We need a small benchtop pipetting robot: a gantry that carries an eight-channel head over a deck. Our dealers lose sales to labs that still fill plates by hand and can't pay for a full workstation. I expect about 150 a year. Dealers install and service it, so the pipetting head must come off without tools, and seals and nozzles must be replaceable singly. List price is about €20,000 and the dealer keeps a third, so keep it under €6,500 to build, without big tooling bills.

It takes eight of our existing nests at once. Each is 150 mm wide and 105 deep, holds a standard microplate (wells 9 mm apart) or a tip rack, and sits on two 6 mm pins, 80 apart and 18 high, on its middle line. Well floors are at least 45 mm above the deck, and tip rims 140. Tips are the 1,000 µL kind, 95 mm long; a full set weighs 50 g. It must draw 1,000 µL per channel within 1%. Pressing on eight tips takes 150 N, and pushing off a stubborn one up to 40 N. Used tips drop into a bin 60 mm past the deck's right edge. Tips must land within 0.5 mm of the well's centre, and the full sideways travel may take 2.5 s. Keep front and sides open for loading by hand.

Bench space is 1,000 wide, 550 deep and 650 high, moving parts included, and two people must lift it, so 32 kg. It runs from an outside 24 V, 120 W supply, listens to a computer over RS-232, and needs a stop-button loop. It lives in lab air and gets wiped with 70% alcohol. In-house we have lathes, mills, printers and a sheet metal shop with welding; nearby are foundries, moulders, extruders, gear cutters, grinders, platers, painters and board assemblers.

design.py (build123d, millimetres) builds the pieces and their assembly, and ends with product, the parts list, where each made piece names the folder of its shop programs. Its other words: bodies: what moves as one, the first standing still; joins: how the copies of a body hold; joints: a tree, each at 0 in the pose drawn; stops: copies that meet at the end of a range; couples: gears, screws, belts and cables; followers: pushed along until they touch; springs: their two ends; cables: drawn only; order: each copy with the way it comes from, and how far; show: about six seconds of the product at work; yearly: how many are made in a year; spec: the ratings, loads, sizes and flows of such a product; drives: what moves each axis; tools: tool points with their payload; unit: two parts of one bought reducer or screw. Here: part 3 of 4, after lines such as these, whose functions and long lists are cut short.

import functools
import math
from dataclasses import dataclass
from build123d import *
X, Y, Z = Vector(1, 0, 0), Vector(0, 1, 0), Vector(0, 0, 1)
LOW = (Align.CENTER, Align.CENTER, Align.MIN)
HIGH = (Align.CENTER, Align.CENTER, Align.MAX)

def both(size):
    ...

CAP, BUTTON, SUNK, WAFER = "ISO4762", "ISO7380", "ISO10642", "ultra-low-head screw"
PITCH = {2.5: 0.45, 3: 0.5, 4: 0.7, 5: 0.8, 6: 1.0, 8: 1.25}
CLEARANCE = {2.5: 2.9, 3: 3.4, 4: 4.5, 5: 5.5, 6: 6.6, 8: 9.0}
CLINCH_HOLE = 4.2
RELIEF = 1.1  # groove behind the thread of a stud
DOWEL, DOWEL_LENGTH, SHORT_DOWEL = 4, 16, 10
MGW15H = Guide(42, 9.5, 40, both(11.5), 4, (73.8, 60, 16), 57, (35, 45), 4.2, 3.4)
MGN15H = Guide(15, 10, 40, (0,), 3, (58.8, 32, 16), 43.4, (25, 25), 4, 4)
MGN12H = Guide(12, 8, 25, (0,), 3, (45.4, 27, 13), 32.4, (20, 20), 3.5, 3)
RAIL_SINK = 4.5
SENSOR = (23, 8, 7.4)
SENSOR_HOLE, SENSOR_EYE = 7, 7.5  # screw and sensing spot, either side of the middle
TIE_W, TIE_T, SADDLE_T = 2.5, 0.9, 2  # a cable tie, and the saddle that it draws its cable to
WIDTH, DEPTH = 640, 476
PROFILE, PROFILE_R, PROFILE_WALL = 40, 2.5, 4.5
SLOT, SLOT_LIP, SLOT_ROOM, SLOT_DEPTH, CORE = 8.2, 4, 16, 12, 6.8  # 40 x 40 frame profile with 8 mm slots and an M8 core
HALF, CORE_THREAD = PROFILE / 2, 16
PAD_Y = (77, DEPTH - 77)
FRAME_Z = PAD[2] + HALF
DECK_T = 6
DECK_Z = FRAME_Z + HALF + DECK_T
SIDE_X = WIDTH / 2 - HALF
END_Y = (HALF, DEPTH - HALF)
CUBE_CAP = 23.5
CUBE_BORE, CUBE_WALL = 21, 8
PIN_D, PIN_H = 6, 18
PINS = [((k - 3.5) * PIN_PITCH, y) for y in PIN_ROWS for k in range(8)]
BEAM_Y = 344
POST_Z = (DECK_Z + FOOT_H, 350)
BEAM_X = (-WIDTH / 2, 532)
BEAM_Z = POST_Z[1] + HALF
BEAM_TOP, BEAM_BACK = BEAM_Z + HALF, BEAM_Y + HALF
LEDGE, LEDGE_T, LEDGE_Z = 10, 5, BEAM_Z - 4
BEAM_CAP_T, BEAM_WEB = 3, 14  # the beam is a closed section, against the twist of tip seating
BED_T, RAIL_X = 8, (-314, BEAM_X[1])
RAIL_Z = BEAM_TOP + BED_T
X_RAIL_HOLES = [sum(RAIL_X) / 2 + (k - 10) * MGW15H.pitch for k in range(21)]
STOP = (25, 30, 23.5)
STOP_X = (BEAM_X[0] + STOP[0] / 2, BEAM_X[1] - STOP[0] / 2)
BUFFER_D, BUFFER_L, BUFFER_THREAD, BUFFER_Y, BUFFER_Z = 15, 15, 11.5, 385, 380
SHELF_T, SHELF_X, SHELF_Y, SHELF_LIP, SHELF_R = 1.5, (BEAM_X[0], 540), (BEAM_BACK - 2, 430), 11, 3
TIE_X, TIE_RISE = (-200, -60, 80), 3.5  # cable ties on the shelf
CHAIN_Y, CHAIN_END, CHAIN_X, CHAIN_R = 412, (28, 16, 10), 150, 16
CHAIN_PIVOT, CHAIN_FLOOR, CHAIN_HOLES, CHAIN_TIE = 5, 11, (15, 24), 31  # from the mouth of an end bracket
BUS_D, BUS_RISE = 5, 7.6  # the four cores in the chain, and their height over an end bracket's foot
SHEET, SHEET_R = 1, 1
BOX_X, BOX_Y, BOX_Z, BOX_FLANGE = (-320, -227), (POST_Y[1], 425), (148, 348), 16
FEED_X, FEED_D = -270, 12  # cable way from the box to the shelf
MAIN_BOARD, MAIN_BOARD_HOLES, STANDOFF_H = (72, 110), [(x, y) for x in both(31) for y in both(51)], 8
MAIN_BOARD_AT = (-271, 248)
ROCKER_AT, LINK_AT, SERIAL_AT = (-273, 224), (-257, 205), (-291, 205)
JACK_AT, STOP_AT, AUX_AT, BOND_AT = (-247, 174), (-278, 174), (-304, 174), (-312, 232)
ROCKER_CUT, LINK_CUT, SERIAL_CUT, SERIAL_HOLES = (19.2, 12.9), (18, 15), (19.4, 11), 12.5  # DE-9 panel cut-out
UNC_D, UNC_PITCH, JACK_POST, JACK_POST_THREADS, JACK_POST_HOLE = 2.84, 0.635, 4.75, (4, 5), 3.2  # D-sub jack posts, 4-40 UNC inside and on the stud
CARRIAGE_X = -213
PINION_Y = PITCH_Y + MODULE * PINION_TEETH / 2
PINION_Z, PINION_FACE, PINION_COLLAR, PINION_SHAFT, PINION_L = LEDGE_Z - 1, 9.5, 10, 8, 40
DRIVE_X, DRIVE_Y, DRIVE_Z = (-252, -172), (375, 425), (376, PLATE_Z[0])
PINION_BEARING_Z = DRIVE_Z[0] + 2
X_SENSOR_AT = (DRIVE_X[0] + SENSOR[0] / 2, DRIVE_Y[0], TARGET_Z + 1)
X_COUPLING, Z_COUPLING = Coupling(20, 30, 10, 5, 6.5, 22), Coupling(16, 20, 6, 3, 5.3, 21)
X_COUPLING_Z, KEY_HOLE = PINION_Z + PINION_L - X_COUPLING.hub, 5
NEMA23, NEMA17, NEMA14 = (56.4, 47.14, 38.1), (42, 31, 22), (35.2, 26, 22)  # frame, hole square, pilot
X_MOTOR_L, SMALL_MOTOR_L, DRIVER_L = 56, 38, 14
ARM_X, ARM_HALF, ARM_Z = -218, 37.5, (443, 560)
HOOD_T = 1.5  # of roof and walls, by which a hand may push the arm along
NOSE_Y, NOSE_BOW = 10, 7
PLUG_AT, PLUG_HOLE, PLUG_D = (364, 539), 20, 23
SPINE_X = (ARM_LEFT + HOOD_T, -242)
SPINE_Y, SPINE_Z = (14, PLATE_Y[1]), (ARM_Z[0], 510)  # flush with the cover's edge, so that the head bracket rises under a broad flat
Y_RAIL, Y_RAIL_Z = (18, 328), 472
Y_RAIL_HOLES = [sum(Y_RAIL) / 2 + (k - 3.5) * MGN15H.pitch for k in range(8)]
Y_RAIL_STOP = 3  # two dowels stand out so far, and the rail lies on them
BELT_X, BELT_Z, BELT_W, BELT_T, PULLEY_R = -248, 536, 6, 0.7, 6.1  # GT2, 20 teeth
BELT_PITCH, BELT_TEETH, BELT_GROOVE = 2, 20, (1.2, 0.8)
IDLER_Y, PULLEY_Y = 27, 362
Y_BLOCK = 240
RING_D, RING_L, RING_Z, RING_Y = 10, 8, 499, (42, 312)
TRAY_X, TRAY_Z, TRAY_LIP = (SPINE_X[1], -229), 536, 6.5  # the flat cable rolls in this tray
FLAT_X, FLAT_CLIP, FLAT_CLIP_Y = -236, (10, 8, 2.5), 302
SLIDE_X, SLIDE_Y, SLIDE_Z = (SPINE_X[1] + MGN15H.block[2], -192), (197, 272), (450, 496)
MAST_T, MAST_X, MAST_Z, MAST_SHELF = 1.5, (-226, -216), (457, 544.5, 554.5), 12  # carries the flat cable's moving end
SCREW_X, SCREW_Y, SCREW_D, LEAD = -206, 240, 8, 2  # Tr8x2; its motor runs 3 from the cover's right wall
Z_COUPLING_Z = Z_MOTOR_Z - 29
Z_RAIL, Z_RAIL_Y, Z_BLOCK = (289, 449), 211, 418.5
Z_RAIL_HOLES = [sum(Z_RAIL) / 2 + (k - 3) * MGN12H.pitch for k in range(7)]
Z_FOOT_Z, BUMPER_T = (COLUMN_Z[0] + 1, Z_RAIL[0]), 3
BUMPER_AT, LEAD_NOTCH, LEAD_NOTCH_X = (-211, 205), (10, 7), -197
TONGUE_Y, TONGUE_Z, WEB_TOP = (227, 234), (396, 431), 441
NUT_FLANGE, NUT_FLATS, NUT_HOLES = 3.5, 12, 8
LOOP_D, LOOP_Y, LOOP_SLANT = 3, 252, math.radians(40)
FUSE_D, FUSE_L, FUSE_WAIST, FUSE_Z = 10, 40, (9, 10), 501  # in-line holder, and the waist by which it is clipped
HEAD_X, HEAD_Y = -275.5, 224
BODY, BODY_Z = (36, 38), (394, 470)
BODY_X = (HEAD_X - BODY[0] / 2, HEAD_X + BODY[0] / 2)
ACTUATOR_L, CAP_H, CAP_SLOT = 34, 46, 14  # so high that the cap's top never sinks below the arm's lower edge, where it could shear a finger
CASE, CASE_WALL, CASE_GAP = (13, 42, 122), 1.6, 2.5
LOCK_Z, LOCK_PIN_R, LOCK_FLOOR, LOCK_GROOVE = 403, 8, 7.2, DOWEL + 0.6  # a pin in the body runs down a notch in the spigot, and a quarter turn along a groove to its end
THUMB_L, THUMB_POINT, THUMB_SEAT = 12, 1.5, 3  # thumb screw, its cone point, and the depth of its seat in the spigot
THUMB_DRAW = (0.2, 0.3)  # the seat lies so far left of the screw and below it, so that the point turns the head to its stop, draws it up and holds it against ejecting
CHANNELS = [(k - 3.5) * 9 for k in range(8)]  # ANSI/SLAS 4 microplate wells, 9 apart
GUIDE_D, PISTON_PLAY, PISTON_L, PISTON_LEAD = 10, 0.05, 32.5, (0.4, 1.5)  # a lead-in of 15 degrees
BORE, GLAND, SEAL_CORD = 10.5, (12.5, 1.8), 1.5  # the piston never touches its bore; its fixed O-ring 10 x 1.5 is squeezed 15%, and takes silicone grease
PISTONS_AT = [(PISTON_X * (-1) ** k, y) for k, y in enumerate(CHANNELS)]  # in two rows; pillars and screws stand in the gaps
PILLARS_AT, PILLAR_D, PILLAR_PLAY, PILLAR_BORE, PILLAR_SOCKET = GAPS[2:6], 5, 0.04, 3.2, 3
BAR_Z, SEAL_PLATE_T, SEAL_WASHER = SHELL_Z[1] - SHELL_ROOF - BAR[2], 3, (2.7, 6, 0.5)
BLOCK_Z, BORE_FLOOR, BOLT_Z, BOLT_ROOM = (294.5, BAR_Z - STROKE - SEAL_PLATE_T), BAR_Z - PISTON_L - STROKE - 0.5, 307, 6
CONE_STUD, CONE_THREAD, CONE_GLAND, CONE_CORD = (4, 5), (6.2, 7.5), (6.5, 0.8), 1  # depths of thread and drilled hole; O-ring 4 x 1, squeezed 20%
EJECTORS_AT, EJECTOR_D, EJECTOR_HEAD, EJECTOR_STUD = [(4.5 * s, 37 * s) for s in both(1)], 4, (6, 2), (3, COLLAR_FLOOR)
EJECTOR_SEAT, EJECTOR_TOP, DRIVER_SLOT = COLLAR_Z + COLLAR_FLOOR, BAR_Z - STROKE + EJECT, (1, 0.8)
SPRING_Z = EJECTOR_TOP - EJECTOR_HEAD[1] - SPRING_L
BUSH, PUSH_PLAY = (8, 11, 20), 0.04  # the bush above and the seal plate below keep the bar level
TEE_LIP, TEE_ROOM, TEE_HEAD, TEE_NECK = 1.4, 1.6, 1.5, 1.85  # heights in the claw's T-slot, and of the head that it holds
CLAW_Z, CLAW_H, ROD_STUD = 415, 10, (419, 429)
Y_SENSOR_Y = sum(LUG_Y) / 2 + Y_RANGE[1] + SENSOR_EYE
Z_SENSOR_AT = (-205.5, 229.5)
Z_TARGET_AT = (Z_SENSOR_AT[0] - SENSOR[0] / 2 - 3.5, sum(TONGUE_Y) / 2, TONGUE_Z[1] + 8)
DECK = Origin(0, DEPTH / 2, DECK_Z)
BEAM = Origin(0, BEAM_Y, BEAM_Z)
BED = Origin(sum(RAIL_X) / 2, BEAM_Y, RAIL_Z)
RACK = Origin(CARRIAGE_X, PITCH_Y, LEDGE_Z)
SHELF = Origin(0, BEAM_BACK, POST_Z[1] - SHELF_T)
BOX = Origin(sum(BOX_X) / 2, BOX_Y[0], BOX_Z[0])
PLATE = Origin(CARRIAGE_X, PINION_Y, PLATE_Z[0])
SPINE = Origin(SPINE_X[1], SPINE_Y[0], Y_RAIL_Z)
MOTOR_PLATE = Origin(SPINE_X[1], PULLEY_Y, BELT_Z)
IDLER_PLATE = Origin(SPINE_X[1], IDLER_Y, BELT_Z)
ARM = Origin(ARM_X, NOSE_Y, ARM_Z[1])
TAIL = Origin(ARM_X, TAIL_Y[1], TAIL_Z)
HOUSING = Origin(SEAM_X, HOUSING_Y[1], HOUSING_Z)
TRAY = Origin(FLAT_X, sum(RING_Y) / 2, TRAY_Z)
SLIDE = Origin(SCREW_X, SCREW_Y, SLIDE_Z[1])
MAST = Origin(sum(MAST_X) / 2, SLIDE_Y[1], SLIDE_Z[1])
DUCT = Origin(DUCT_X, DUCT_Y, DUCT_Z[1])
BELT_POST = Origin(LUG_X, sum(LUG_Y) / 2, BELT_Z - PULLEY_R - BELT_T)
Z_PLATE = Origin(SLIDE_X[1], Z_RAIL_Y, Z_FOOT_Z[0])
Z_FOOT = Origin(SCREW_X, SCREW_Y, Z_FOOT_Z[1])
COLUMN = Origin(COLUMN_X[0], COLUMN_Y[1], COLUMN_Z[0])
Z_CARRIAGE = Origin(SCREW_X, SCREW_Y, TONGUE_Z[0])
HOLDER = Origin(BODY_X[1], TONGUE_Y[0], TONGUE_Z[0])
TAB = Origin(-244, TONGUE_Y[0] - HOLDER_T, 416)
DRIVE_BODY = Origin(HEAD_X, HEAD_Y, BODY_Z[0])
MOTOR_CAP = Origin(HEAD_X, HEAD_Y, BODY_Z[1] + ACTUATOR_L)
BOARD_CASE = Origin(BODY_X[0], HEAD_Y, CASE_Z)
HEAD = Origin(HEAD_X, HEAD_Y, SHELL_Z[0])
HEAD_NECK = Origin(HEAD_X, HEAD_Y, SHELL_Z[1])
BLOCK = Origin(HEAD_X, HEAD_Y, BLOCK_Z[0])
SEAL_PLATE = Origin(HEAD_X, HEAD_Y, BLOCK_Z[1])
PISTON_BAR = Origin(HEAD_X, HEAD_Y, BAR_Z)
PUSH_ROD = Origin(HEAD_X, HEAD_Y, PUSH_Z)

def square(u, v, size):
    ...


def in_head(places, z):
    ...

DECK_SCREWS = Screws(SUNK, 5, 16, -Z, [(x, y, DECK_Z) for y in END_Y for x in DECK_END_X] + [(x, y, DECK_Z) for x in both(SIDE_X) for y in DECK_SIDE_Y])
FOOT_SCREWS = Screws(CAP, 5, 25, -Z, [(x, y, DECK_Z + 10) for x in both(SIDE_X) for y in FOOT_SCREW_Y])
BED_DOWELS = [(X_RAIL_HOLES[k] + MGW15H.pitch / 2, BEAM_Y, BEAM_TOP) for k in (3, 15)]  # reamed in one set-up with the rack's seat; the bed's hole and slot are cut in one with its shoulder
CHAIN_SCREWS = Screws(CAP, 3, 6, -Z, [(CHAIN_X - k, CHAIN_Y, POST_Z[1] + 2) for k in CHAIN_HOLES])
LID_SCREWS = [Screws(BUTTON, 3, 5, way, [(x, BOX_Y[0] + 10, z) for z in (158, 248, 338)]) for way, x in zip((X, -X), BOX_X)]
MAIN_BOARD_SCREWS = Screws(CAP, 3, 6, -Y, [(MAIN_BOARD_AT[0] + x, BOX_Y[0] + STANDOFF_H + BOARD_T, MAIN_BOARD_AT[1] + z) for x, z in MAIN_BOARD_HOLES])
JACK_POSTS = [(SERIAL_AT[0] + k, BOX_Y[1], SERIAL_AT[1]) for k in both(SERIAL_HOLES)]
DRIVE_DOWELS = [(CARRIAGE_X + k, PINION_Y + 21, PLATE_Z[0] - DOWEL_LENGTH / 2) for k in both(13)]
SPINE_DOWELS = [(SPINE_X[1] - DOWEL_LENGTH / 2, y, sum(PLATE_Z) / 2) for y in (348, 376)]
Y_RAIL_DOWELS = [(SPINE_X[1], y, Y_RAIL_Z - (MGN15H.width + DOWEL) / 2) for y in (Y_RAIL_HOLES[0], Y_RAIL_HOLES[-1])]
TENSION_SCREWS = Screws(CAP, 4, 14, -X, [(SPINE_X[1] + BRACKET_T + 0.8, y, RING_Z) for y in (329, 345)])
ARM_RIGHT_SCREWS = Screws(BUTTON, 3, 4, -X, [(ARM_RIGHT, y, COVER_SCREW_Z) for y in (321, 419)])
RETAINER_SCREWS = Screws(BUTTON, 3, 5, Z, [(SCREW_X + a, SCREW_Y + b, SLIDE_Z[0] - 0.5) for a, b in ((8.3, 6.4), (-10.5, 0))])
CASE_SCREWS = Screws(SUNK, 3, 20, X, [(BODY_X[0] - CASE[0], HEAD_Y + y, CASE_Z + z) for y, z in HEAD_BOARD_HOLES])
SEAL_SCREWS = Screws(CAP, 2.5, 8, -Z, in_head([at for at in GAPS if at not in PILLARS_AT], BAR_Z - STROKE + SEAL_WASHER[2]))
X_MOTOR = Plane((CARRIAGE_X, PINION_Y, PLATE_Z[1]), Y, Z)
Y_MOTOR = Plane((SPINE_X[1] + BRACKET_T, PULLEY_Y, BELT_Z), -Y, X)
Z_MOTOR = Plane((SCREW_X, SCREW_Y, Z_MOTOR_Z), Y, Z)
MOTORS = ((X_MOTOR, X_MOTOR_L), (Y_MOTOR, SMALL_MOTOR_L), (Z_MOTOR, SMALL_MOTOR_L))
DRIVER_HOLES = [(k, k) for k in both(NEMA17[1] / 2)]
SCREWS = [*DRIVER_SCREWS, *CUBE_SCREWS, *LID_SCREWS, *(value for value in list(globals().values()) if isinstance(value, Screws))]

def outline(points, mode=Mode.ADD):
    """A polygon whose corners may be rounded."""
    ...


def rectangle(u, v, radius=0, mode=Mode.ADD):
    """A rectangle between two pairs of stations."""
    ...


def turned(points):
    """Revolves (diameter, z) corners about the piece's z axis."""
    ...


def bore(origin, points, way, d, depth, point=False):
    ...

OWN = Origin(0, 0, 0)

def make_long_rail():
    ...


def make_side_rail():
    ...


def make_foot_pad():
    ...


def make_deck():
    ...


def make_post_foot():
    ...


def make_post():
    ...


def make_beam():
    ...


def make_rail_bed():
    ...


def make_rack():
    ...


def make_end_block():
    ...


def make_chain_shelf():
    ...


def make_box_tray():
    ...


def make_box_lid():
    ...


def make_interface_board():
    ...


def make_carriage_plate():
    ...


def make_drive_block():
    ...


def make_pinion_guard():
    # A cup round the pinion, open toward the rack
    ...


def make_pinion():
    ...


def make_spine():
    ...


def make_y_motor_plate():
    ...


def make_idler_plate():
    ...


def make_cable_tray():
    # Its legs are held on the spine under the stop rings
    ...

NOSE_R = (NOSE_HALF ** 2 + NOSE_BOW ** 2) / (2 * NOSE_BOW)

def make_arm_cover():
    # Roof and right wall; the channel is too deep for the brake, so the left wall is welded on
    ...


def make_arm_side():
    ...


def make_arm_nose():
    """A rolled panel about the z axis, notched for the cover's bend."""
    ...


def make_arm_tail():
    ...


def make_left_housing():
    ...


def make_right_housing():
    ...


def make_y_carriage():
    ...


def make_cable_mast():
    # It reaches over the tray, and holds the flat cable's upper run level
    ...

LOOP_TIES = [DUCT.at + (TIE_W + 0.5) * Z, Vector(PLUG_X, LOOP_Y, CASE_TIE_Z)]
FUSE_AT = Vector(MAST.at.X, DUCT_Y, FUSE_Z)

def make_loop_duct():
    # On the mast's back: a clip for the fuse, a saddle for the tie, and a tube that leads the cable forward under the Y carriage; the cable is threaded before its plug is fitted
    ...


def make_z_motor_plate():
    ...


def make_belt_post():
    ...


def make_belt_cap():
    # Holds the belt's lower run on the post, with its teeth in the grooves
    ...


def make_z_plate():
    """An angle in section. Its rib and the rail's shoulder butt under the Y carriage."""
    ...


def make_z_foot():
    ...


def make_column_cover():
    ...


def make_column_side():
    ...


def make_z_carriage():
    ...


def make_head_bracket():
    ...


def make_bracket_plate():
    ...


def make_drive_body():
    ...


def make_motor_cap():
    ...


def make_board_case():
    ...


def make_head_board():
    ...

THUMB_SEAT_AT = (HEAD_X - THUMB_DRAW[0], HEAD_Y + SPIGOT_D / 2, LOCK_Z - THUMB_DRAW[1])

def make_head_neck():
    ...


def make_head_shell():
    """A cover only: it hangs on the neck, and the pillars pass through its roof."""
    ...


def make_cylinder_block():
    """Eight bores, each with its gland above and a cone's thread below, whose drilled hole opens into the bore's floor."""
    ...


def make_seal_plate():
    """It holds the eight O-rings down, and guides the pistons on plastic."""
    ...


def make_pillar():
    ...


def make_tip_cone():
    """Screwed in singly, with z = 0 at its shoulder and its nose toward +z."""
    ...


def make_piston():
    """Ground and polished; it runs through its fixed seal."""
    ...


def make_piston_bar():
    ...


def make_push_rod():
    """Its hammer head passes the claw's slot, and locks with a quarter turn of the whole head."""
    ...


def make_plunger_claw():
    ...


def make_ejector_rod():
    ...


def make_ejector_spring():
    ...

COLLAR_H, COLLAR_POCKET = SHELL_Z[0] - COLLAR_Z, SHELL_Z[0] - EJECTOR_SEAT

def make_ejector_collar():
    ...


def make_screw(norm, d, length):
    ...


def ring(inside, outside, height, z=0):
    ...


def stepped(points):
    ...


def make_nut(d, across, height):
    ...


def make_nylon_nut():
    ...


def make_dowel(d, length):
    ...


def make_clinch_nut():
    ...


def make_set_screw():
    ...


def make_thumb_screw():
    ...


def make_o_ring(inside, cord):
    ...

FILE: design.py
def make_slot_nut():
    with BuildPart() as part:
        with BuildSketch(Plane.YZ):
            outline([(k * u, v) for k in both(1) for u, v in [(3.95, -2), (3.95, -SLOT_LIP), (7, -SLOT_LIP), (7, -8), (5.5, -9.5)][::k]])
        extrude(amount=9, both=True)
        Hole(2.5)
    return part.part


def make_corner_cube():
    """Open toward +x and +y; the rails meet the other two sides."""
    with BuildPart() as part:
        Box(PROFILE, PROFILE, PROFILE)
        fillet(part.edges(), 1.5)
        for way in (X, Y):
            bore(OWN, [way * HALF], -way, CUBE_CAP + 0.3, 1)
            bore(OWN, [way * HALF], -way, CUBE_BORE, PROFILE - CUBE_WALL)
            bore(OWN, [way * HALF], -way, CLEARANCE[8], PROFILE)
    return part.part


def make_cube_cap():
    return stepped([(0, 0.2), (CUBE_CAP - 0.6, 0.2), (CUBE_CAP, -0.1), (CUBE_CAP, -1), (CUBE_BORE, -1), (CUBE_BORE, -6.5), (CUBE_BORE - 1, -7), (CUBE_BORE - 3, -7), (CUBE_BORE - 3, -1.3), (0, -1.3)])


def make_beam_cap():
    with BuildPart() as part:
        with BuildSketch():
            RectangleRounded(PROFILE, PROFILE, PROFILE_R)
        extrude(amount=BEAM_CAP_T)
        fillet(part.edges().group_by(Axis.Z)[-1], 1.5)
        Cylinder(CORE / 2 + 0.12, 6, align=HIGH)  # the peg, over its crush ribs
    return part.part


def make_cover_plug():
    return stepped([(0, 1.6), (PLUG_D - 6, 1.4), (PLUG_D, 0.6), (PLUG_D, 0), (PLUG_HOLE, 0), (PLUG_HOLE, -HOOD_T), (PLUG_HOLE + 0.7, -HOOD_T), (PLUG_HOLE - 0.4, -2.3), (PLUG_HOLE - 2, -2.3), (PLUG_HOLE - 2, 0.2), (0, 0.2)])


def make_grommet():
    return stepped([(8, -2.5), (FEED_D + 4, -2.5), (FEED_D + 4, -SHEET), (FEED_D, -SHEET), (FEED_D, 0), (FEED_D + 4, 0), (FEED_D + 4, 1.5), (8, 1.5)])


def make_buffer():
    return stepped([(0, -10), (4, -10), (4, 0), (BUFFER_D, 0), (BUFFER_D, BUFFER_L, 1), (0, BUFFER_L)])


def make_chain_end():
    """A trough along -x, screwed through its floor; the first link swings on pins between its cheeks, and the cores are tied to the tongue at its back."""
    long, wide, high = CHAIN_END
    seat, neck = BUS_RISE - BUS_D / 2, CHAIN_TIE + TIE_W / 2 + 0.25
    with BuildPart() as part:
        with BuildSketch(Plane.XZ):
            outline([(-long, 0), (0, 0, high / 2 - 0.5), (0, high, high / 2 - 0.5), (-long, high)])
            with Locations((-CHAIN_PIVOT, high / 2)):
                Circle(2, mode=Mode.SUBTRACT)
        extrude(amount=wide / 2, both=True)
        with BuildSketch(Plane.XZ):
            outline([(-long, 2), (-CHAIN_FLOOR, 2), (-CHAIN_FLOOR, 0), (0, 0), (0, high), (-long, high)])
        extrude(amount=wide / 2 - 2, both=True, mode=Mode.SUBTRACT)
        with BuildSketch(Plane.XY.offset(seat)):
            rectangle((-neck, -long), both(BUS_D / 2))
            rectangle((-neck - 1.5, -neck), both(BUS_D / 2 + 1.5))
        extrude(amount=-SADDLE_T)
        with BuildSketch():
            rectangle((-long - 1.5, -long), both(wide / 2))
        extrude(amount=seat)
        with Locations([(-k, 0) for k in CHAIN_HOLES]):
            Hole(CLEARANCE[3] / 2)
    return part.part


def make_flat_clip():
    """It grips a flat cable that runs along y, and opens toward -x."""
    wide, long, high = FLAT_CLIP
    with BuildPart() as part:
        with BuildSketch(Plane.XZ):
            rectangle(both(wide / 2), (0, high))
            rectangle((-wide / 2, wide / 2 - 1), [high / 2 + k for k in both(0.5)], mode=Mode.SUBTRACT)
        extrude(amount=long / 2, both=True)
    return part.part


def make_cable_tie(d):
    """A tie round a cable that runs along x, on its adhesive mount."""
    with BuildPart() as part:
        Box(12, 12, TIE_RISE - d / 2 - 0.2, align=LOW)
        with BuildSketch(Plane.YZ):
            with Locations((0, TIE_RISE)):
                Circle(d / 2 + 0.9)
                Circle(d / 2, mode=Mode.SUBTRACT)
        extrude(amount=1.25, both=True)
    return part.part


def make_saddle_tie(d):
    """A tie drawn tight round a cable that runs along z, and round the saddle toward -y; its head is toward +x."""
    r, under = d / 2, -d / 2 - SADDLE_T
    with BuildPart() as part:
        with BuildSketch():
            outline([(-r - TIE_T, under - TIE_T, TIE_T), (r + TIE_T, under - TIE_T, TIE_T), (r + TIE_T, r + TIE_T, r + TIE_T), (-r - TIE_T, r + TIE_T, r + TIE_T)])
            rectangle((r, r + 3), (under + 0.5, under + 4))
            outline([(-r, under), (r, under), (r, r, r), (-r, r, r)], Mode.SUBTRACT)
        extrude(amount=TIE_W / 2, both=True)
    return part.part


def make_fuse_holder():
    (waist, grip), end = FUSE_WAIST, FUSE_L / 2
    half = [(waist, grip / 2 + 0.3), (FUSE_D, grip / 2 + 0.3), (FUSE_D, end - 6), (FUSE_D / 2, end), (0, end)]
    return stepped([*((d, -z) for d, z in half[::-1]), *half])


def make_sensor():
    """Inductive switch, with its sensing face at the -x end: on top, or in the end itself."""
    with BuildPart() as part:
        Box(*SENSOR, align=LOW)
        with Locations((SENSOR_HOLE, 0, SENSOR[2])):
            CounterBoreHole(1.6, 3, 2.4)
    return part.part


# Sockets of the box: the panel's face is z = 0
def make_rocker_switch():
    with BuildPart() as part:
        Box(21, 15, 2, align=LOW)
        Box(19, 12.7, 11, align=HIGH)
        Box(7.8, 4.8, 17.1, align=HIGH)
        with BuildSketch(Plane.XZ):
            outline([(-8.3, 2), (8.3, 2), (8.3, 5.1), (0, 3.1), (-8.3, 3.1)])
        extrude(amount=5, both=True)
    return part.part


def make_link_socket():
    wide, high = LINK_CUT[0] - 0.2, LINK_CUT[1] - 0.2
    with BuildPart() as part:
        Box(wide + 4, high + 2, 2, align=LOW)
        Box(wide, high, 22, align=HIGH)
        with BuildSketch(Plane.XZ):
            for s in both(1):
                outline([(s * wide / 2, -SHEET), (s * (wide / 2 + 0.5), -SHEET), (s * wide / 2, -5)])
        extrude(amount=3, both=True)
        with Locations((0, 0, 2)):
            Box(11.8, 8.3, 14, align=HIGH, mode=Mode.SUBTRACT)
    return part.part


def make_serial_socket():
    with BuildPart() as part:
        with BuildSketch(Plane.XY.offset(-SHEET)):
            RectangleRounded(30.8, 12.5, 1)
        extrude(amount=-4.5)
        with BuildSketch(Plane.XY.offset(-SHEET)):
            outline([(-7.4, -4, 2), (7.4, -4, 2), (8.6, 4, 2), (-8.6, 4, 2)])
        extrude(amount=6.2)
        extrude(part.faces().sort_by(Axis.Z)[-1], amount=-16)
        with Locations([((k - 4) * 1.385, 1.42 * (-1) ** k, 5.2) for k in range(9)]):
            Hole(0.55, 4)
        with Locations([(k, 0) for k in both(SERIAL_HOLES)]):
            Hole(UNC_D / 2)
    return part.part


def make_jack_post():
    with BuildPart() as part:
        with BuildSketch():
            RegularPolygon(JACK_POST / 2, 6, major_radius=False)
        extrude(amount=JACK_POST)
        Cylinder(UNC_D / 2, JACK_POST_THREADS[1], align=HIGH)
        bore(OWN, [(0, 0, JACK_POST)], -Z, UNC_D, JACK_POST_THREADS[0])
    return part.part


def make_power_jack():
    return stepped([(0, -13), (6.5, -13), (6.5, -8), (8, -8), (8, 0), (10, 0), (10, 2), (5.6, 2), (5.6, -7), (2, -7), (2, 0), (0, 0)])


def make_round_socket(d):
    return stepped([(0, -14), (d - 3, -14), (d - 3, -8), (d, -8), (d, 0), (d + 4, 0), (d + 4, 2.5), (d, 2.5), (d, 9), (d - 3, 9), (d - 3, 2), (0, 2)])


def make_stop_plug():
    """Angled plug that closes the stop loop."""
    with BuildPart() as part:
        turned([(0, 9), (12, 9), (12, 3.5), (18, 3.5), (18, 13), (20, 14), (20, 32, 3), (0, 32)])
        with Locations(Plane((0, 0, 22), z_dir=-Y)):
            Cone(8, 6.5, 32, align=LOW)
    return part.part


# Guides and drives
def make_rail(guide, length, holes):
    with BuildPart() as part:
        with BuildSketch(Plane.YZ):
            rectangle(both(guide.width / 2), (0, guide.height))
            with Locations([(k, guide.height - 2.5) for k in both(guide.width / 2)]):
                Circle(1.2, mode=Mode.SUBTRACT)
        extrude(amount=length / 2, both=True)
        with Locations([((k - (holes - 1) / 2) * guide.pitch, y, guide.height) for k in range(holes) for y in guide.rows]):
            CounterBoreHole(guide.screw / 2 + 0.25, guide.screw, RAIL_SINK, guide.height)
    return part.part


def block_holes(guide):
    return [(a, b) for a in both(guide.holes[0] / 2) for b in both(guide.holes[1] / 2)]


def make_ball_block(guide):
    long, wide, high = guide.block
    with BuildPart() as part:
        with BuildSketch(Plane.YZ):
            rectangle(both(wide / 2), (guide.under, high))
        extrude(amount=guide.steel / 2, both=True)
        with BuildSketch(Plane.YZ):  # end caps with wipers
            rectangle(both(wide / 2 - 0.3), (guide.under + 0.2, high - 0.4), 0.5)
        extrude(amount=long / 2, both=True)
        with BuildSketch(Plane.YZ):
            rectangle(both(guide.width / 2 + 0.05), (0, guide.height + 0.05))
            with Locations([(k, guide.height - 2.5) for k in both(guide.width / 2)]):
                Circle(1.15, mode=Mode.SUBTRACT)
        extrude(amount=long / 2, both=True, mode=Mode.SUBTRACT)
        bore(OWN, [(a, b, high) for a, b in block_holes(guide)], -Z, guide.screw, guide.thread)
    return part.part


def motor_outline(frame, corner):
    outline([(a * u, b * v) for a, b in ((1, 1), (-1, 1), (-1, -1), (1, -1)) for u, v in [(frame / 2, frame / 2 - corner), (frame / 2 - corner, frame / 2)][::a * b]])


def make_stepper(nema, length, shaft):
    """The case stands on its face at z = 0, with the shaft toward -z."""
    frame, holes, pilot = nema
    with BuildPart() as part:
        with BuildSketch():
            motor_outline(frame, 3 if nema == NEMA23 else 4)
        extrude(amount=length)
        Cylinder(pilot / 2, 1.6 if nema == NEMA23 else 2, align=HIGH)
        if nema == NEMA23:
            bore(OWN, [(x, y, 0) for x, y in square(0, 0, holes)], Z, 5, 5)
            with BuildSketch(Plane.XY.offset(5)):
                with Locations(square(0, 0, holes + 4)):
                    RectangleRounded(13, 13, 4.5)
            extrude(amount=length, mode=Mode.SUBTRACT)
        else:
            bore(OWN, [(x, y, 0) for x, y in square(0, 0, holes)], Z, 3, 5)
        bore(OWN, [(x, y, length) for x, y in DRIVER_HOLES], -Z, 3, 5)
        bore(OWN, [(0, 0, -2)], Z, shaft + 0.1, length + 2)
        bore(OWN, [(0, 0, 8)], Z, frame * 0.6, length - 16)
    return part.part


def make_rotor(nema, length, shaft, reach):
    drum = nema[0] * 0.6 - 0.6
    with BuildPart() as part:
        turned([(0, -reach), (shaft - 0.8, -reach), (shaft, 0.4 - reach), (shaft, 8.05), (drum, 8.05), (drum, length - 8.05), (shaft, length - 8.05), (shaft, length), (0, length)])
        with Locations((0, shaft - 0.5, -3)):  # the flat
            Box(shaft, shaft, reach, align=HIGH, mode=Mode.SUBTRACT)
    return part.part


def make_driver():
    """Closed-loop stepper driver with its encoder; the two bus sockets face +x, and those for motor and sensor -x."""
    with BuildPart() as part:
        with BuildSketch():
            motor_outline(NEMA17[0], 3)
        extrude(amount=DRIVER_L)
        bore(OWN, [(0, 0, 0)], Z, 9, 1.5)
        with Locations([(x, y, DRIVER_L) for x, y in DRIVER_HOLES]):
            CounterBoreHole(1.7, 3, DRIVER_L - 10)
        with Locations([(x, y, 8) for x in both(NEMA17[0] / 2) for y in both(6.5)]):
            Box(12, 10, 7, mode=Mode.SUBTRACT)
    return part.part


def make_coupling(size, lower, upper):
    """Each hub is slit toward +y, and the head of its clamp screw faces +x."""
    with BuildPart() as part:
        turned([(lower, 0), (size.d, 0), (size.d, size.length), (upper, size.length), (upper, size.length / 2), (lower, size.length / 2)])
        with Locations([(0, size.d / 2, z) for z in size.screws]):
            Box(0.8, size.d, size.hub, mode=Mode.SUBTRACT)
        bore(OWN, [(3, size.offset, z) for z in size.screws], X, 4.6, size.d)
    return part.part


PULLEY_L, PULLEY_FLANGE = 14, 16


def toothed_wheel(hole):
    """The flanged rim of a belt wheel, about the belt's middle."""
    return [(hole, -4.5), (PULLEY_FLANGE, -4.5), (PULLEY_FLANGE, -3.5), (2 * PULLEY_R, -3.5), (2 * PULLEY_R, 3.5), (PULLEY_FLANGE, 3.5), (PULLEY_FLANGE, 4.5)]


def belt_grooves():
    with BuildSketch(Plane.XY.offset(-3.5)) as grooves:
        with PolarLocations(PULLEY_R - 0.2, BELT_TEETH):
            Circle(0.55)
    return grooves.sketch


def make_pulley():
    grooves = belt_grooves()
    with BuildPart() as part:
        turned([*toothed_wheel(5), (13, 4.5), (13, PULLEY_L - 4.5), (5, PULLEY_L - 4.5)])
        extrude(grooves, amount=7, mode=Mode.SUBTRACT)
        bore(OWN, [(0, 0, 7)], Y, 3, 8)
    return part.part


def make_idler():
    grooves = belt_grooves()
    with BuildPart() as part:
        turned([*toothed_wheel(7.1), (7.1, 4.5), (7.1, 2.05), (9.1, 2.05), (9.1, -2.05), (7.1, -2.05)])
        extrude(grooves, amount=7, mode=Mode.SUBTRACT)
    return part.part


def make_idler_axle():
    return stepped([(4, -4.5), (7, -4.5), (7, -2), (9, -2), (9, 2), (7, 2), (7, SPINE_X[1] - BELT_X), (4, SPINE_X[1] - BELT_X)])


def make_belt():
    # The belt's back only; its teeth, which run round with the wheels, are left out
    with BuildPart() as part:
        with BuildSketch(Plane.YZ):
            SlotCenterToCenter(PULLEY_Y - IDLER_Y, 2 * (PULLEY_R + BELT_T))
            SlotCenterToCenter(PULLEY_Y - IDLER_Y, 2 * PULLEY_R, mode=Mode.SUBTRACT)
        extrude(amount=BELT_W / 2, both=True)
    return part.part


def make_lead_screw():
    """z = 0 is the shoulder under the thrust bearings."""
    top, foot = Z_COUPLING_Z + 10 - SLIDE_Z[0], Z_FOOT_Z[1] - SLIDE_Z[0]
    return stepped([(0, top), (3.4, top), (4, top - 0.3), (4, 18.5), (5, 18), (5, 0), (SCREW_D, 0), (SCREW_D, foot + 1), (5, foot + 1), (5, foot - 5.5), (4, foot - 6), (0, foot - 6)])


def make_lead_nut():
    with BuildPart() as part:
        turned([(SCREW_D + 0.1, NUT_FLANGE), (22, NUT_FLANGE), (22, 0), (10.2, 0), (10.2, -20), (SCREW_D + 0.1, -20)])
        Box(22, NUT_FLATS, 50, mode=Mode.INTERSECT)
        with Locations([(k, 0) for k in both(NUT_HOLES)]):
            Hole(CLEARANCE[3] / 2)
    return part.part


ACTUATOR_NOSE = 40


def make_actuator():
    frame, holes, pilot = NEMA14
    with BuildPart() as part:
        with BuildSketch():
            motor_outline(frame, 2.5)
        extrude(amount=ACTUATOR_L)
        turned([(0, -ACTUATOR_NOSE), (14, -ACTUATOR_NOSE), (14, -2), (pilot, -2), (pilot, 0), (pilot, ACTUATOR_L + 13), (0, ACTUATOR_L + 13)])
        bore(OWN, [(0, 0, -ACTUATOR_NOSE)], Z, 5.1, ACTUATOR_NOSE + ACTUATOR_L + 10)
        bore(OWN, [(x, y, 0) for x, y in square(0, 0, holes)], Z, CLEARANCE[3], ACTUATOR_L)
    return part.part


def make_actuator_rod():
    tip, shoulder = (z - BODY_Z[1] for z in ROD_STUD)
    return stepped([(0, tip), (4, tip), (4, shoulder), (5, shoulder), (5, ACTUATOR_L + 9), (0, ACTUATOR_L + 9)])


# Places
def on(point, z_dir=Z, x_dir=None):
    return Plane(origin=Vector(point), x_dir=x_dir, z_dir=z_dir).location


def screws(size):
    """Every screw of one size."""
    return [on(point, -s.way) * make_screw(s.norm, s.d, s.length) for s in SCREWS if s.size == size for point in s.points]


def copies(place, piece):
    return [at * piece for at in place]


def on_panel(at, depth=0):
    return on((at[0], BOX_Y[1] - depth, at[1]), Y, -X)


def deck_nuts(long):
    under = DECK_Z - DECK_T
    return [on((x, y, under), Z, X if long else Y) for x, y, _ in DECK_SCREWS.points + FOOT_SCREWS.points if (y in END_Y) == long]


CORNERS = [(x, y) for x in both(SIDE_X) for y in END_Y]
CUBES = [Pos(x, y, FRAME_Z) * Rot(Z=turn) for (x, y), turn in zip(CORNERS, (180, 90, -90, 0))]
CUBE_CAPS = [cube * on(way * HALF, way) for cube in CUBES for way in (X, Y)]
SLOT_NUTS = [*deck_nuts(True), *sorted(deck_nuts(False), key=lambda at: at.position.X)]
CLINCH_NUTS = [on(Vector(p) + s.way * depth, s.way) for s, depth in ((CHAIN_SCREWS, 2 + SHELF_T), (LID_SCREWS[0], 2 * SHEET), (LID_SCREWS[1], 2 * SHEET), (ARM_RIGHT_SCREWS, HOOD_T + SHEET)) for p in s.points]
PINION_BEARINGS = [Pos(CARRIAGE_X, PINION_Y, PINION_BEARING_Z + k) for k in (0, 5)]
SCREW_BEARINGS = [Pos(SCREW_X, SCREW_Y, z) for z in (SLIDE_Z[0] + 5, SLIDE_Z[0], Z_FOOT_Z[1] - 5)]
SENSORS = [on(X_SENSOR_AT, -Y, X), on((BELT_X, Y_SENSOR_Y, SPINE_Z[1]), Z, Y)]
DOWELS = [*(on(p) for p in DRIVE_DOWELS), *(on(p, X) for p in SPINE_DOWELS), *(on(Vector(p) + (BED_T - 0.5) * Z, -Z) for p in BED_DOWELS)]
SHORT_DOWELS = [*(on(Vector(p) + Y_RAIL_STOP * X, -X) for p in Y_RAIL_DOWELS), on((HEAD_X + LOCK_PIN_R, HEAD_Y, LOCK_Z), X)]
FLAT_CLIPS = [Vector(FLAT_X, FLAT_CLIP_Y, TRAY_Z + SHEET), Vector(FLAT_X, SLIDE_Y[1] + MAST_T - MAST_SHELF + FLAT_CLIP[1] / 2, MAST_Z[2])]
CHAIN_ENDS = [Pos(CHAIN_X, CHAIN_Y, POST_Z[1]), on((DRIVE_X[1], CHAIN_Y, DRIVE_Z[0]), -Z, X)]
THUMB_Y = THUMB_SEAT_AT[1] - THUMB_SEAT + math.hypot(*THUMB_DRAW) + 2 - THUMB_POINT + THUMB_L  # under its head, with its point on the flank of the seat


if __name__ == "__main__":
    assembly = Compound(children=[
        DECK.place * make_deck(),  # Deck-1
        *copies([Pos(0, y, FRAME_Z) for y in END_Y], make_long_rail()),  # Long rail
        *copies([Pos(x, DEPTH / 2, FRAME_Z) * Rot(Z=90) for x in both(SIDE_X)], make_side_rail()),  # Side rail
        *copies(CUBES, make_corner_cube()),  # Corner cube
        *copies(CUBE_CAPS, make_cube_cap()),  # Cube cap
        *copies([Pos(x, y, 0) for x in both(SIDE_X) for y in PAD_Y], make_foot_pad()),  # Foot pad
        *copies(SLOT_NUTS, make_slot_nut()),  # Slot nut
        *copies([Pos(x, y, DECK_Z - DECK_T) for x, y in PINS], make_dowel(PIN_D, DECK_T + PIN_H)),  # Locating pin
        *copies([Pos(x, BEAM_Y, DECK_Z) for x in both(SIDE_X)], make_post_foot()),  # Post foot
        *copies([Pos(x, BEAM_Y, POST_Z[0]) for x in both(SIDE_X)], make_post()),  # Post
        BEAM.place * make_beam(),  # Beam-1
        *copies([on((x, BEAM_Y, BEAM_Z), way, Y) for x, way in zip(BEAM_X, (-X, X))], make_beam_cap()),  # Beam cap
        BED.place * make_rail_bed(),  # Rail bed-1
        BED.place * make_rail(MGW15H, RAIL_X[1] - RAIL_X[0], len(X_RAIL_HOLES)),  # X rail-1
        RACK.place * make_rack(),  # Rack-1
        *copies([Pos(x, BEAM_BACK, LEDGE_Z) for x in STOP_X], make_end_block()),  # End block
        *copies([on((x + s * STOP[0] / 2, BUFFER_Y, BUFFER_Z), s * X) for x, s in zip(STOP_X, (1, -1))], make_buffer()),  # Buffer
        SHELF.place * make_chain_shelf(),  # Chain shelf-1
        *copies(CHAIN_ENDS, make_chain_end()),  # Chain end
        *copies([end * on((-CHAIN_TIE, 0, BUS_RISE), -X, -Y) for end in CHAIN_ENDS], make_saddle_tie(BUS_D)),  # Chain tie
        *copies([Pos(x, CHAIN_Y, POST_Z[1]) for x in TIE_X], make_cable_tie(BUS_D)),  # Shelf tie
        *copies(CLINCH_NUTS, make_clinch_nut()),  # Clinch nut
        BOX.place * make_box_tray(),  # Box tray-1
        BOX.place * make_box_lid(),  # Box lid-1
        Pos(FEED_X, CHAIN_Y, BOX_Z[1]) * make_grommet(),  # Grommet-1
        *copies([on((x, BOX_Y[0], z), Y) for x, _, z in MAIN_BOARD_SCREWS.points], ring(3, CLINCH_HOLE, STANDOFF_H)),  # Standoff
        on((MAIN_BOARD_AT[0], BOX_Y[0] + STANDOFF_H, MAIN_BOARD_AT[1]), Y, -X) * make_interface_board(),  # Interface board-1
        on_panel(ROCKER_AT) * make_rocker_switch(),  # Rocker switch-1
        on_panel(LINK_AT) * make_link_socket(),  # Link socket-1
        on_panel(SERIAL_AT) * make_serial_socket(),  # Serial socket-1
        *copies([on(at, Y, Z) for at in JACK_POSTS], make_jack_post()),  # Jack post
        on_panel(JACK_AT) * make_power_jack(),  # Power jack-1
        on_panel(STOP_AT) * make_round_socket(12),  # Stop socket-1
        on_panel(STOP_AT) * make_stop_plug(),  # Stop plug-1
        on_panel(AUX_AT) * make_round_socket(8),  # Auxiliary socket-1
        *copies([on_panel(at, SHEET + 4) for at in (JACK_AT, AUX_AT)], make_nut(8, 13, 4)),  # Panel nut M8
        on_panel(STOP_AT, SHEET + 6) * make_nut(12, 18, 6),  # Panel nut M12-1
        on_panel(BOND_AT, SHEET + 2.4) * make_nut(3, 5.5, 2.4),  # Bond nut-1

        Pos(CARRIAGE_X, BEAM_Y, RAIL_Z) * make_ball_block(MGW15H),  # X block-1
        PLATE.place * make_carriage_plate(),  # Carriage plate-1
        PLATE.place * make_drive_block(),  # Drive block-1
        *copies(DOWELS, make_dowel(DOWEL, DOWEL_LENGTH)),  # Dowel
        *copies(SHORT_DOWELS, make_dowel(DOWEL, SHORT_DOWEL)),  # Short dowel
        *copies(PINION_BEARINGS, ring(11, 16, 5)),  # Pinion bearing outer
        *copies(PINION_BEARINGS, ring(8, 10.6, 5)),  # Pinion bearing inner
        Pos(CARRIAGE_X, PINION_Y, PINION_Z) * make_pinion(),  # Pinion-1
        PLATE.place * make_pinion_guard(),  # Pinion guard-1
        Pos(CARRIAGE_X, PINION_Y, X_COUPLING_Z) * make_coupling(X_COUPLING, PINION_SHAFT, 6.35),  # X coupling-1
        X_MOTOR.location * make_stepper(NEMA23, X_MOTOR_L, 6.35),  # X motor-1
        X_MOTOR.location * make_rotor(NEMA23, X_MOTOR_L, 6.35, 20.6),  # X rotor-1
        *copies([motor.offset(length).location for motor, length in MOTORS], make_driver()),  # Driver
        *copies(SENSORS, make_sensor()),  # Home sensor
        SPINE.place * make_spine(),  # Spine-1
        on((SPINE_X[1], sum(Y_RAIL) / 2, Y_RAIL_Z), X, Y) * make_rail(MGN15H, Y_RAIL[1] - Y_RAIL[0], len(Y_RAIL_HOLES)),  # Y rail-1
        MOTOR_PLATE.place * make_y_motor_plate(),  # Y motor plate-1
        *copies([on(Vector(p) - 0.8 * X, X) for p in TENSION_SCREWS.points], ring(4.3, 9, 0.8)),  # Washer M4
        *copies([Y_MOTOR.location, Z_MOTOR.location], make_stepper(NEMA17, SMALL_MOTOR_L, 5)),  # Small motor
        *copies([Y_MOTOR.location, Z_MOTOR.location], make_rotor(NEMA17, SMALL_MOTOR_L, 5, 16)),  # Small rotor
        on((BELT_X, PULLEY_Y, BELT_Z), X, -Y) * make_pulley(),  # Pulley-1
        on((BELT_X + 7, PULLEY_Y, BELT_Z - 6), -Z) * make_set_screw(),  # Set screw-1
        IDLER_PLATE.place * make_idler_plate(),  # Idler plate-1
        on((BELT_X, IDLER_Y, BELT_Z), X) * make_idler_axle(),  # Idler axle-1
        on((BELT_X, IDLER_Y, BELT_Z), X) * make_idler(),  # Idler-1
        Pos(BELT_X, (IDLER_Y + PULLEY_Y) / 2, BELT_Z) * make_belt(),  # Belt-1
        TRAY.place * make_cable_tray(),  # Cable tray-1
        *copies([on((SPINE_X[1] + SHEET, y, RING_Z), X) for y in RING_Y], ring(3.2, RING_D, RING_L)),  # Stop ring
        *copies([Pos(at) for at in FLAT_CLIPS], make_flat_clip()),  # Flat clip
        HOUSING.place * make_left_housing(),  # Left housing-1
        HOUSING.place * make_right_housing(),  # Right housing-1
        ARM.place * make_arm_cover(),  # Arm cover-1
        ARM.place * make_arm_side(),  # Arm side-1
        Pos(ARM_X, NOSE_Y - NOSE_BOW + NOSE_R, ARM_Z[0]) * make_arm_nose(),  # Arm nose-1
        TAIL.place * make_arm_tail(),  # Arm tail-1
        *copies([on((ARM_X + s * ARM_HALF, *PLUG_AT), s * X) for s in both(1)], make_cover_plug()),  # Cover plug

        on((SPINE_X[1], Y_BLOCK, Y_RAIL_Z), X, Y) * make_ball_block(MGN15H),  # Y block-1
        SLIDE.place * make_y_carriage(),  # Y carriage-1
        SLIDE.place * make_z_motor_plate(),  # Z motor plate-1
        on((*Z_SENSOR_AT, SLIDE_Z[0]), -Z, X) * make_sensor(),  # Z home sensor-1
        MAST.place * make_cable_mast(),  # Cable mast-1
        DUCT.place * make_loop_duct(),  # Loop duct-1
        Pos(FUSE_AT) * make_fuse_holder(),  # Fuse holder-1
        *copies([Pos(at) for at in LOOP_TIES], make_saddle_tie(LOOP_D)),  # Loop tie
        BELT_POST.place * make_belt_post(),  # Belt post-1
        BELT_POST.place * make_belt_cap(),  # Belt cap-1
        *copies(SCREW_BEARINGS, ring(8.9, 16, 5)),  # Screw bearing outer
        *copies(SCREW_BEARINGS, ring(5, 8.5, 5)),  # Screw bearing inner
        *copies([on(p) for p in RETAINER_SCREWS.points], ring(3.2, 7, 0.5)),  # Washer M3
        Pos(SCREW_X, SCREW_Y, SLIDE_Z[0]) * make_lead_screw(),  # Lead screw-1
        Pos(SCREW_X, SCREW_Y, SLIDE_Z[0] + 10) * make_nylon_nut(),  # Locknut-1
        on((SCREW_X, SCREW_Y, Z_COUPLING_Z), Z, Y) * make_coupling(Z_COUPLING, 4, 5),  # Z coupling-1
        Z_PLATE.place * make_z_plate(),  # Z plate-1
        on((SLIDE_X[1], Z_RAIL_Y, sum(Z_RAIL) / 2), -X, Z) * make_rail(MGN12H, Z_RAIL[1] - Z_RAIL[0], len(Z_RAIL_HOLES)),  # Z rail-1
        Z_FOOT.place * make_z_foot(),  # Z foot-1
        *copies([on((*BUMPER_AT, SLIDE_Z[0])), on((*BUMPER_AT, Z_FOOT_Z[1]), -Z)], stepped([(0, 0), (10, 0), (10, -BUMPER_T, 1), (0, -BUMPER_T)])),  # Bumper
        COLUMN.place * make_column_cover(),  # Column cover-1
        COLUMN.place * make_column_side(),  # Column side-1

        on((SLIDE_X[1], Z_RAIL_Y, Z_BLOCK), -X, Z) * make_ball_block(MGN12H),  # Z block-1

        Z_CARRIAGE.place * make_z_carriage(),  # Z carriage-1
        Pos(SCREW_X, SCREW_Y, TONGUE_Z[1]) * make_lead_nut(),  # Lead nut-1
        Pos(*Z_TARGET_AT[:2], TONGUE_Z[1]) * make_nut(3, 5.5, 2.4),  # Target nut-1
        HOLDER.place * make_head_bracket(),  # Head bracket-1
        TAB.place * make_bracket_plate(),  # Bracket plate-1
        DRIVE_BODY.place * make_drive_body(),  # Drive body-1
        Pos(HEAD_X, HEAD_Y, BODY_Z[1]) * make_actuator(),  # Actuator-1
        MOTOR_CAP.place * make_motor_cap(),  # Motor cap-1
        *copies([on((BODY_X[0], y, z), -X) for _, y, z in CASE_SCREWS.points], ring(3.2, 6, CASE_GAP)),  # Board spacer
        on(BOARD_CASE.at - CASE_GAP * X, -X, -Y) * make_head_board(),  # Head board-1
        BOARD_CASE.place * make_board_case(),  # Board case-1
        on((HEAD_X, THUMB_Y, LOCK_Z), Y) * make_thumb_screw(),  # Thumb screw-1
        HEAD_NECK.place * make_head_neck(),  # Head neck-1
        HEAD_NECK.place * ring(*BUSH),  # Rod bush-1
        HEAD.place * make_head_shell(),  # Head shell-1
        *copies([Pos(at) for at in in_head(PILLARS_AT, BLOCK_Z[1] - PILLAR_SOCKET)], make_pillar()),  # Pillar
        BLOCK.place * make_cylinder_block(),  # Cylinder block-1
        *copies([Pos(at) for at in in_head(PISTONS_AT, BLOCK_Z[1] - GLAND[1] / 2)], make_o_ring(GUIDE_D, SEAL_CORD)),  # Piston seal
        SEAL_PLATE.place * make_seal_plate(),  # Seal plate-1
        *copies([on(p, -Z) for p in SEAL_SCREWS.points], ring(*SEAL_WASHER)),  # Washer M2.5
        *copies([BLOCK.place * Pos(0, y, CONE_GLAND[1] / 2) for y in CHANNELS], make_o_ring(CONE_STUD[0], CONE_CORD)),  # Cone seal
        *copies([BLOCK.place * on((0, y, 0), -Z, X) for y in CHANNELS], make_tip_cone()),  # Tip cone
        *copies([Pos(at) for at in in_head(EJECTORS_AT, SPRING_Z)], make_ejector_spring()),  # Ejector spring
        *copies([Pos(at) for at in in_head(EJECTORS_AT, EJECTOR_SEAT)], make_ejector_rod()),  # Ejector rod
        HEAD.place * make_ejector_collar(),  # Ejector collar-1
        Pos(HEAD_X, HEAD_Y, BODY_Z[1]) * make_actuator_rod(),  # Actuator rod-1
        Pos(HEAD_X, HEAD_Y, CLAW_Z + CLAW_H) * make_nut(4, 7, 2),  # Claw nut-1
        Pos(HEAD_X, HEAD_Y, CLAW_Z) * make_plunger_claw(),  # Plunger claw-1
        PUSH_ROD.place * make_push_rod(),  # Push rod-1
        PISTON_BAR.place * make_piston_bar(),  # Piston bar-1
        *copies([Pos(at) for at in in_head(PISTONS_AT, BAR_Z)], make_piston()),  # Piston

        *screws("ISO10642 M3x8"),  # Countersunk screw M3x8
        *screws("ISO10642 M3x10"),  # Countersunk screw M3x10
        *screws("ISO10642 M3x20"),  # Countersunk screw M3x20
        *screws("ISO10642 M4x12"),  # Countersunk screw M4x12
        *screws("ISO10642 M4x14"),  # Countersunk screw M4x14
        *screws("ISO10642 M5x16"),  # Countersunk screw M5x16
        *screws("ISO4762 M2.5x8"),  # Cap screw M2.5x8
        *screws("ISO4762 M3x6"),  # Cap screw M3x6
        *screws("ISO4762 M3x8"),  # Cap screw M3x8
        *screws("ISO4762 M3x10"),  # Cap screw M3x10
        *screws("ISO4762 M3x12"),  # Cap screw M3x12
        *screws("ISO4762 M3x14"),  # Cap screw M3x14
        *screws("ISO4762 M3x16"),  # Cap screw M3x16
        *screws("ISO4762 M3x25"),  # Cap screw M3x25
        *screws("ISO4762 M3x50"),  # Cap screw M3x50
        *screws("ISO4762 M3x70"),  # Cap screw M3x70
        *screws("ISO4762 M4x10"),  # Cap screw M4x10
        *screws("ISO4762 M4x12"),  # Cap screw M4x12
        *screws("ISO4762 M4x14"),  # Cap screw M4x14
        *screws("ISO4762 M4x30"),  # Cap screw M4x30
        *screws("ISO4762 M5x16"),  # Cap screw M5x16
        *screws("ISO4762 M5x25"),  # Cap screw M5x25
        *screws("ISO4762 M5x35"),  # Cap screw M5x35
        *screws("ISO4762 M6x40"),  # Cap screw M6x40
        *screws("ISO7380 M3x4"),  # Button screw M3x4
        *screws("ISO7380 M3x5"),  # Button screw M3x5
        *screws("ISO7380 M3x6"),  # Button screw M3x6
        *screws("ISO7380 M3x8"),  # Button screw M3x8
        *screws("ISO7380 M3x10"),  # Button screw M3x10
        *screws("ISO7380 M4x6"),  # Button screw M4x6
        *screws("ISO7380 M4x12"),  # Button screw M4x12
        *screws("ISO7380 M5x6"),  # Button screw M5x6
        *screws("ISO7380 M8x20"),  # Button screw M8x20
        *screws("ultra-low-head screw M3x6"),  # Wafer screw M3x6
    ])


def screw_name(pattern):
    kind = {CAP: "Cap", BUTTON: "Button", SUNK: "Countersunk", WAFER: "Wafer"}[pattern.norm]
    return f"{kind} screw {pattern.size.split()[-1]}"


def named(*patterns):
    """The copies that these screw patterns hold."""
    names = []
    for pattern in patterns:
        first = sum(len(s.points) for s in SCREWS[:SCREWS.index(pattern)] if s.size == pattern.size)
        names += [f"{screw_name(pattern)}-{first + k + 1}" for k in range(len(pattern.points))]
    return names


def each(name, first, last=None):
    """Copies 1 to first, or first to last."""
    return [f"{name}-{k}" for k in (range(first, last + 1) if last else range(1, first + 1))]


def put(names, way=Z, travel=30):
    return {"put": [names] if isinstance(names, str) else names, "from": list(way), "travel": travel}


def tie(*names):
    return {"put": list(names), "in_place": "tied"}


def drive(pattern, part=slice(None)):
    return put(named(pattern)[part], -pattern.way, pattern.length + 2)


def group(name, steps, way=Z, travel=30):
    return [{"group": name, "steps": steps}, put("@" + name, way, travel)]


def made(name, material, finish, **more):
    return {name: {"folder": name.lower().replace(" ", "_"), "material": material, "finish": finish, **more}}


def bought(name, what, material, finish, grams=None, **more):
    return {name: {"bought": what, "material": material, "finish": finish, **({"grams": grams} if grams else {}), **more}}


def thread(d, start, end, male=False, pitch=None):
    return {"male": male, "d": d, "pitch": pitch or PITCH[d], "from": list(start), "to": list(end)}


def block_threads(guide):
    return [thread(guide.screw, (a, b, guide.block[2]), (a, b, guide.block[2] - guide.thread)) for a, b in block_holes(guide)]


def driver_threads(length):
    return [thread(3, (x, y, length), (x, y, length - 5)) for x, y in DRIVER_HOLES]


def wire(d, finish, *points):
    return {"d": d, "finish": finish, "through": [[body, list(at), list(way)] for body, at, way in points]}


PLATE_ALLOY, PROFILE_ALLOY, COVER_STEEL, STAINLESS, TURNED_STAINLESS = "aluminium 6061-T6", "aluminium 6063-T6", "steel DC01", "stainless steel 304", "stainless steel 303"
HARD_STAINLESS = "stainless steel 420"
CLEAR, BLACK, WHITE, BRIGHT = "aluminium", "#17171a paint", "#ececec paint", "stainless steel"
X_GUIDE, Y_GUIDE, Z_GUIDE = "linear guide MGW15H, rail 846 with one ball block", "linear guide MGN15H, rail 310 with one ball block", "linear guide MGN12H, rail 160 with one ball block"
BIG_STEPPER, SMALL_STEPPER = "stepper motor NEMA 23 x 56 with rear mounting holes, 1.2 N m, 2.8 A, 24 V", "stepper motor NEMA 17 x 38 with rear mounting holes, shaft 5 x 16, 0.42 N m, 1.5 A, 24 V"
LINEAR_STEPPER = "captive linear stepper actuator NEMA 14, stroke 38, lead 2, 220 N, windings 0.57 A 8.8 ohm for a 24 V chopper, with encoder and home switch"
LEAD_SET, IDLER_SET = "lead screw Tr8x2 x 199 with machined ends and anti-backlash nut with two flats", "idler pulley GT2 20 teeth on ball bearings with M4 axle"

PIECES = {
    **made("Deck", PLATE_ALLOY, "#2b2a30 paint"),
    **made("Long rail", PROFILE_ALLOY, "#d9d9d4 paint"), **made("Side rail", PROFILE_ALLOY, "#d9d9d4 paint"),
    **made("Foot pad", "rubber NBR", "black rubber"),
    **made("Post foot", PLATE_ALLOY, CLEAR), **made("Post", PROFILE_ALLOY, CLEAR), **made("Beam", PROFILE_ALLOY, CLEAR), **made("Rail bed", PLATE_ALLOY, CLEAR),
    **made("Rack", "steel C45", "zinc steel"), **made("Pinion", "steel C45", "blackened steel"), **made("End block", PLATE_ALLOY, CLEAR),
    **made("Chain shelf", STAINLESS, BRIGHT), **made("Box tray", STAINLESS, BRIGHT), **made("Box lid", STAINLESS, BRIGHT),
    **made("Interface board", "FR4", "green plastic"), **made("Head board", "FR4", "green plastic"),
    **{key: value for name in ("Carriage plate", "Drive block", "Spine", "Y motor plate", "Idler plate", "Y carriage", "Z motor plate", "Belt post", "Belt cap", "Z plate", "Z foot", "Z carriage", "Head bracket", "Motor cap")
       for key, value in made(name, PLATE_ALLOY, CLEAR).items()},
    **{key: value for name in ("Left housing", "Right housing", "Arm cover", "Arm side", "Arm nose", "Arm tail", "Column cover", "Column side") for key, value in made(name, COVER_STEEL, WHITE).items()},
    **made("Bracket plate", STAINLESS, BRIGHT), **made("Cable tray", STAINLESS, BRIGHT), **made("Cable mast", STAINLESS, BRIGHT),
    **made("Drive body", PLATE_ALLOY, BLACK), **made("Head neck", PLATE_ALLOY, BLACK),
    **made("Pinion guard", "PA12", "black plastic"), **made("Loop duct", "PA12", "black plastic"), **made("Board case", "PA12", "black plastic"), **made("Head shell", "PA12", "black plastic"),
    **made("Cylinder block", PLATE_ALLOY, CLEAR, threads=[thread(CONE_STUD[0], (0, y, CONE_GLAND[1]), (0, y, CONE_THREAD[0])) for y in CHANNELS]),
    **made("Tip cone", TURNED_STAINLESS, BRIGHT, threads=[thread(CONE_STUD[0], (0, 0, -RELIEF), (0, 0, -CONE_STUD[1]), True)]),
    **made("Seal plate", "acetal (POM)", "white plastic"), **made("Pillar", TURNED_STAINLESS, BRIGHT),
    **made("Piston", TURNED_STAINLESS, BRIGHT), **made("Piston bar", "aluminium 7075-T6", CLEAR), **made("Push rod", TURNED_STAINLESS, BRIGHT),
    **made("Plunger claw", TURNED_STAINLESS, BRIGHT, threads=[thread(4, (0, 0, CLAW_H), (0, 0, TEE_LIP + TEE_ROOM))]),
    **made("Ejector rod", TURNED_STAINLESS, BRIGHT, threads=[thread(EJECTOR_STUD[0], (0, 0, -RELIEF), (0, 0, -EJECTOR_STUD[1]), True)]),
    **made("Ejector spring", STAINLESS, BRIGHT),
    **made("Ejector collar", PLATE_ALLOY, BLACK, threads=[thread(EJECTOR_STUD[0], (x, y, -COLLAR_POCKET), (x, y, -COLLAR_H)) for x, y in EJECTORS_AT]),

    **bought("Corner cube", "cube connector 40/2 for frame profile", "aluminium A380", "#26252b paint", 110),
    **bought("Cube cap", "cover cap for cube connector 40", "PP", "#b9b8b6 plastic"),
    **bought("Beam cap", "end cap for frame profile 40 x 40", "PA6", "black plastic"),
    **bought("Slot nut", "T-slot nut, slot 8, M5, with spring ball", "mild steel S235", "zinc steel", threads=[thread(5, (0, 0, -2), (0, 0, -9.5))]),
    **bought("X rail", X_GUIDE, "bearing steel 100Cr6", "steel", 2420), **bought("X block", X_GUIDE, "bearing steel 100Cr6", "blackened steel", 215, threads=block_threads(MGW15H)),
    **bought("Y rail", Y_GUIDE, "bearing steel 100Cr6", "steel", 330), **bought("Y block", Y_GUIDE, "bearing steel 100Cr6", "steel", 92, threads=block_threads(MGN15H)),
    **bought("Z rail", Z_GUIDE, "bearing steel 100Cr6", "steel", 104), **bought("Z block", Z_GUIDE, "bearing steel 100Cr6", "steel", 54, threads=block_threads(MGN12H)),
    **bought("Buffer", "rubber buffer 15 x 15 with M4 stud", "rubber NR", "black rubber", 6, threads=[thread(4, (0, 0, 0), (0, 0, -10), True)]),
    **bought("Stop ring", "rubber stop ring 10 x 8 with steel sleeve 3.2", "rubber NBR", "black rubber"),
    **bought("Chain end", "pivoting end bracket of cable chain 10 x 16, R16, with strain-relief tongue", "PA6", "black plastic"),
    **bought("Shelf tie", "cable tie on an adhesive mount 12 x 12", "PA6", "black plastic"),
    **bought("Chain tie", "cable tie 2.5 x 100", "PA6", "black plastic", flexible=True), **bought("Loop tie", "cable tie 2.5 x 70", "PA6", "black plastic", flexible=True),
    **bought("Fuse holder", "in-line fuse holder 5 x 20 with fuse 1 A slow", "PA6", "black plastic", 6),
    **bought("Flat clip", "self-adhesive clip for flat cable 8 wide", "PA6", "white plastic"),
    **bought("Grommet", "rubber grommet 8 for a 12 hole", "rubber EPDM", "black rubber"),
    **bought("Cover plug", "snap-in hole plug 20", "PA6", "#ececec plastic"),
    **bought("Link socket", "RJ45 snap-in panel socket", "ABS", "black plastic", 8),
    **bought("Serial socket", "D-sub socket DE-9 with 4-40 inserts", "mild steel S235", "nickel", 8, threads=[thread(UNC_D, (k, 0, -SHEET), (k, 0, -SHEET - 4.5), pitch=UNC_PITCH) for k in both(SERIAL_HOLES)]),
    **bought("Jack post", "D-sub jack post, female 4-40 UNC, hexagon 4.75", "brass C360", "nickel",
             threads=[thread(UNC_D, (0, 0, 0), (0, 0, -JACK_POST_THREADS[1]), True, UNC_PITCH), thread(UNC_D, (0, 0, JACK_POST), (0, 0, JACK_POST - JACK_POST_THREADS[0]), pitch=UNC_PITCH)]),
    **bought("Stop socket", "M12 panel socket, 4 poles, 4 A", "brass C360", "nickel", 14, threads=[thread(12, (0, 0, 0), (0, 0, -8), True, 1), thread(12, (0, 0, 2.5), (0, 0, 9), True, 1)]),
    **bought("Stop plug", "M12 angled bridging plug", "PA6", "black plastic", 20, threads=[thread(12, (0, 0, 3.5), (0, 0, 9), pitch=1)]),
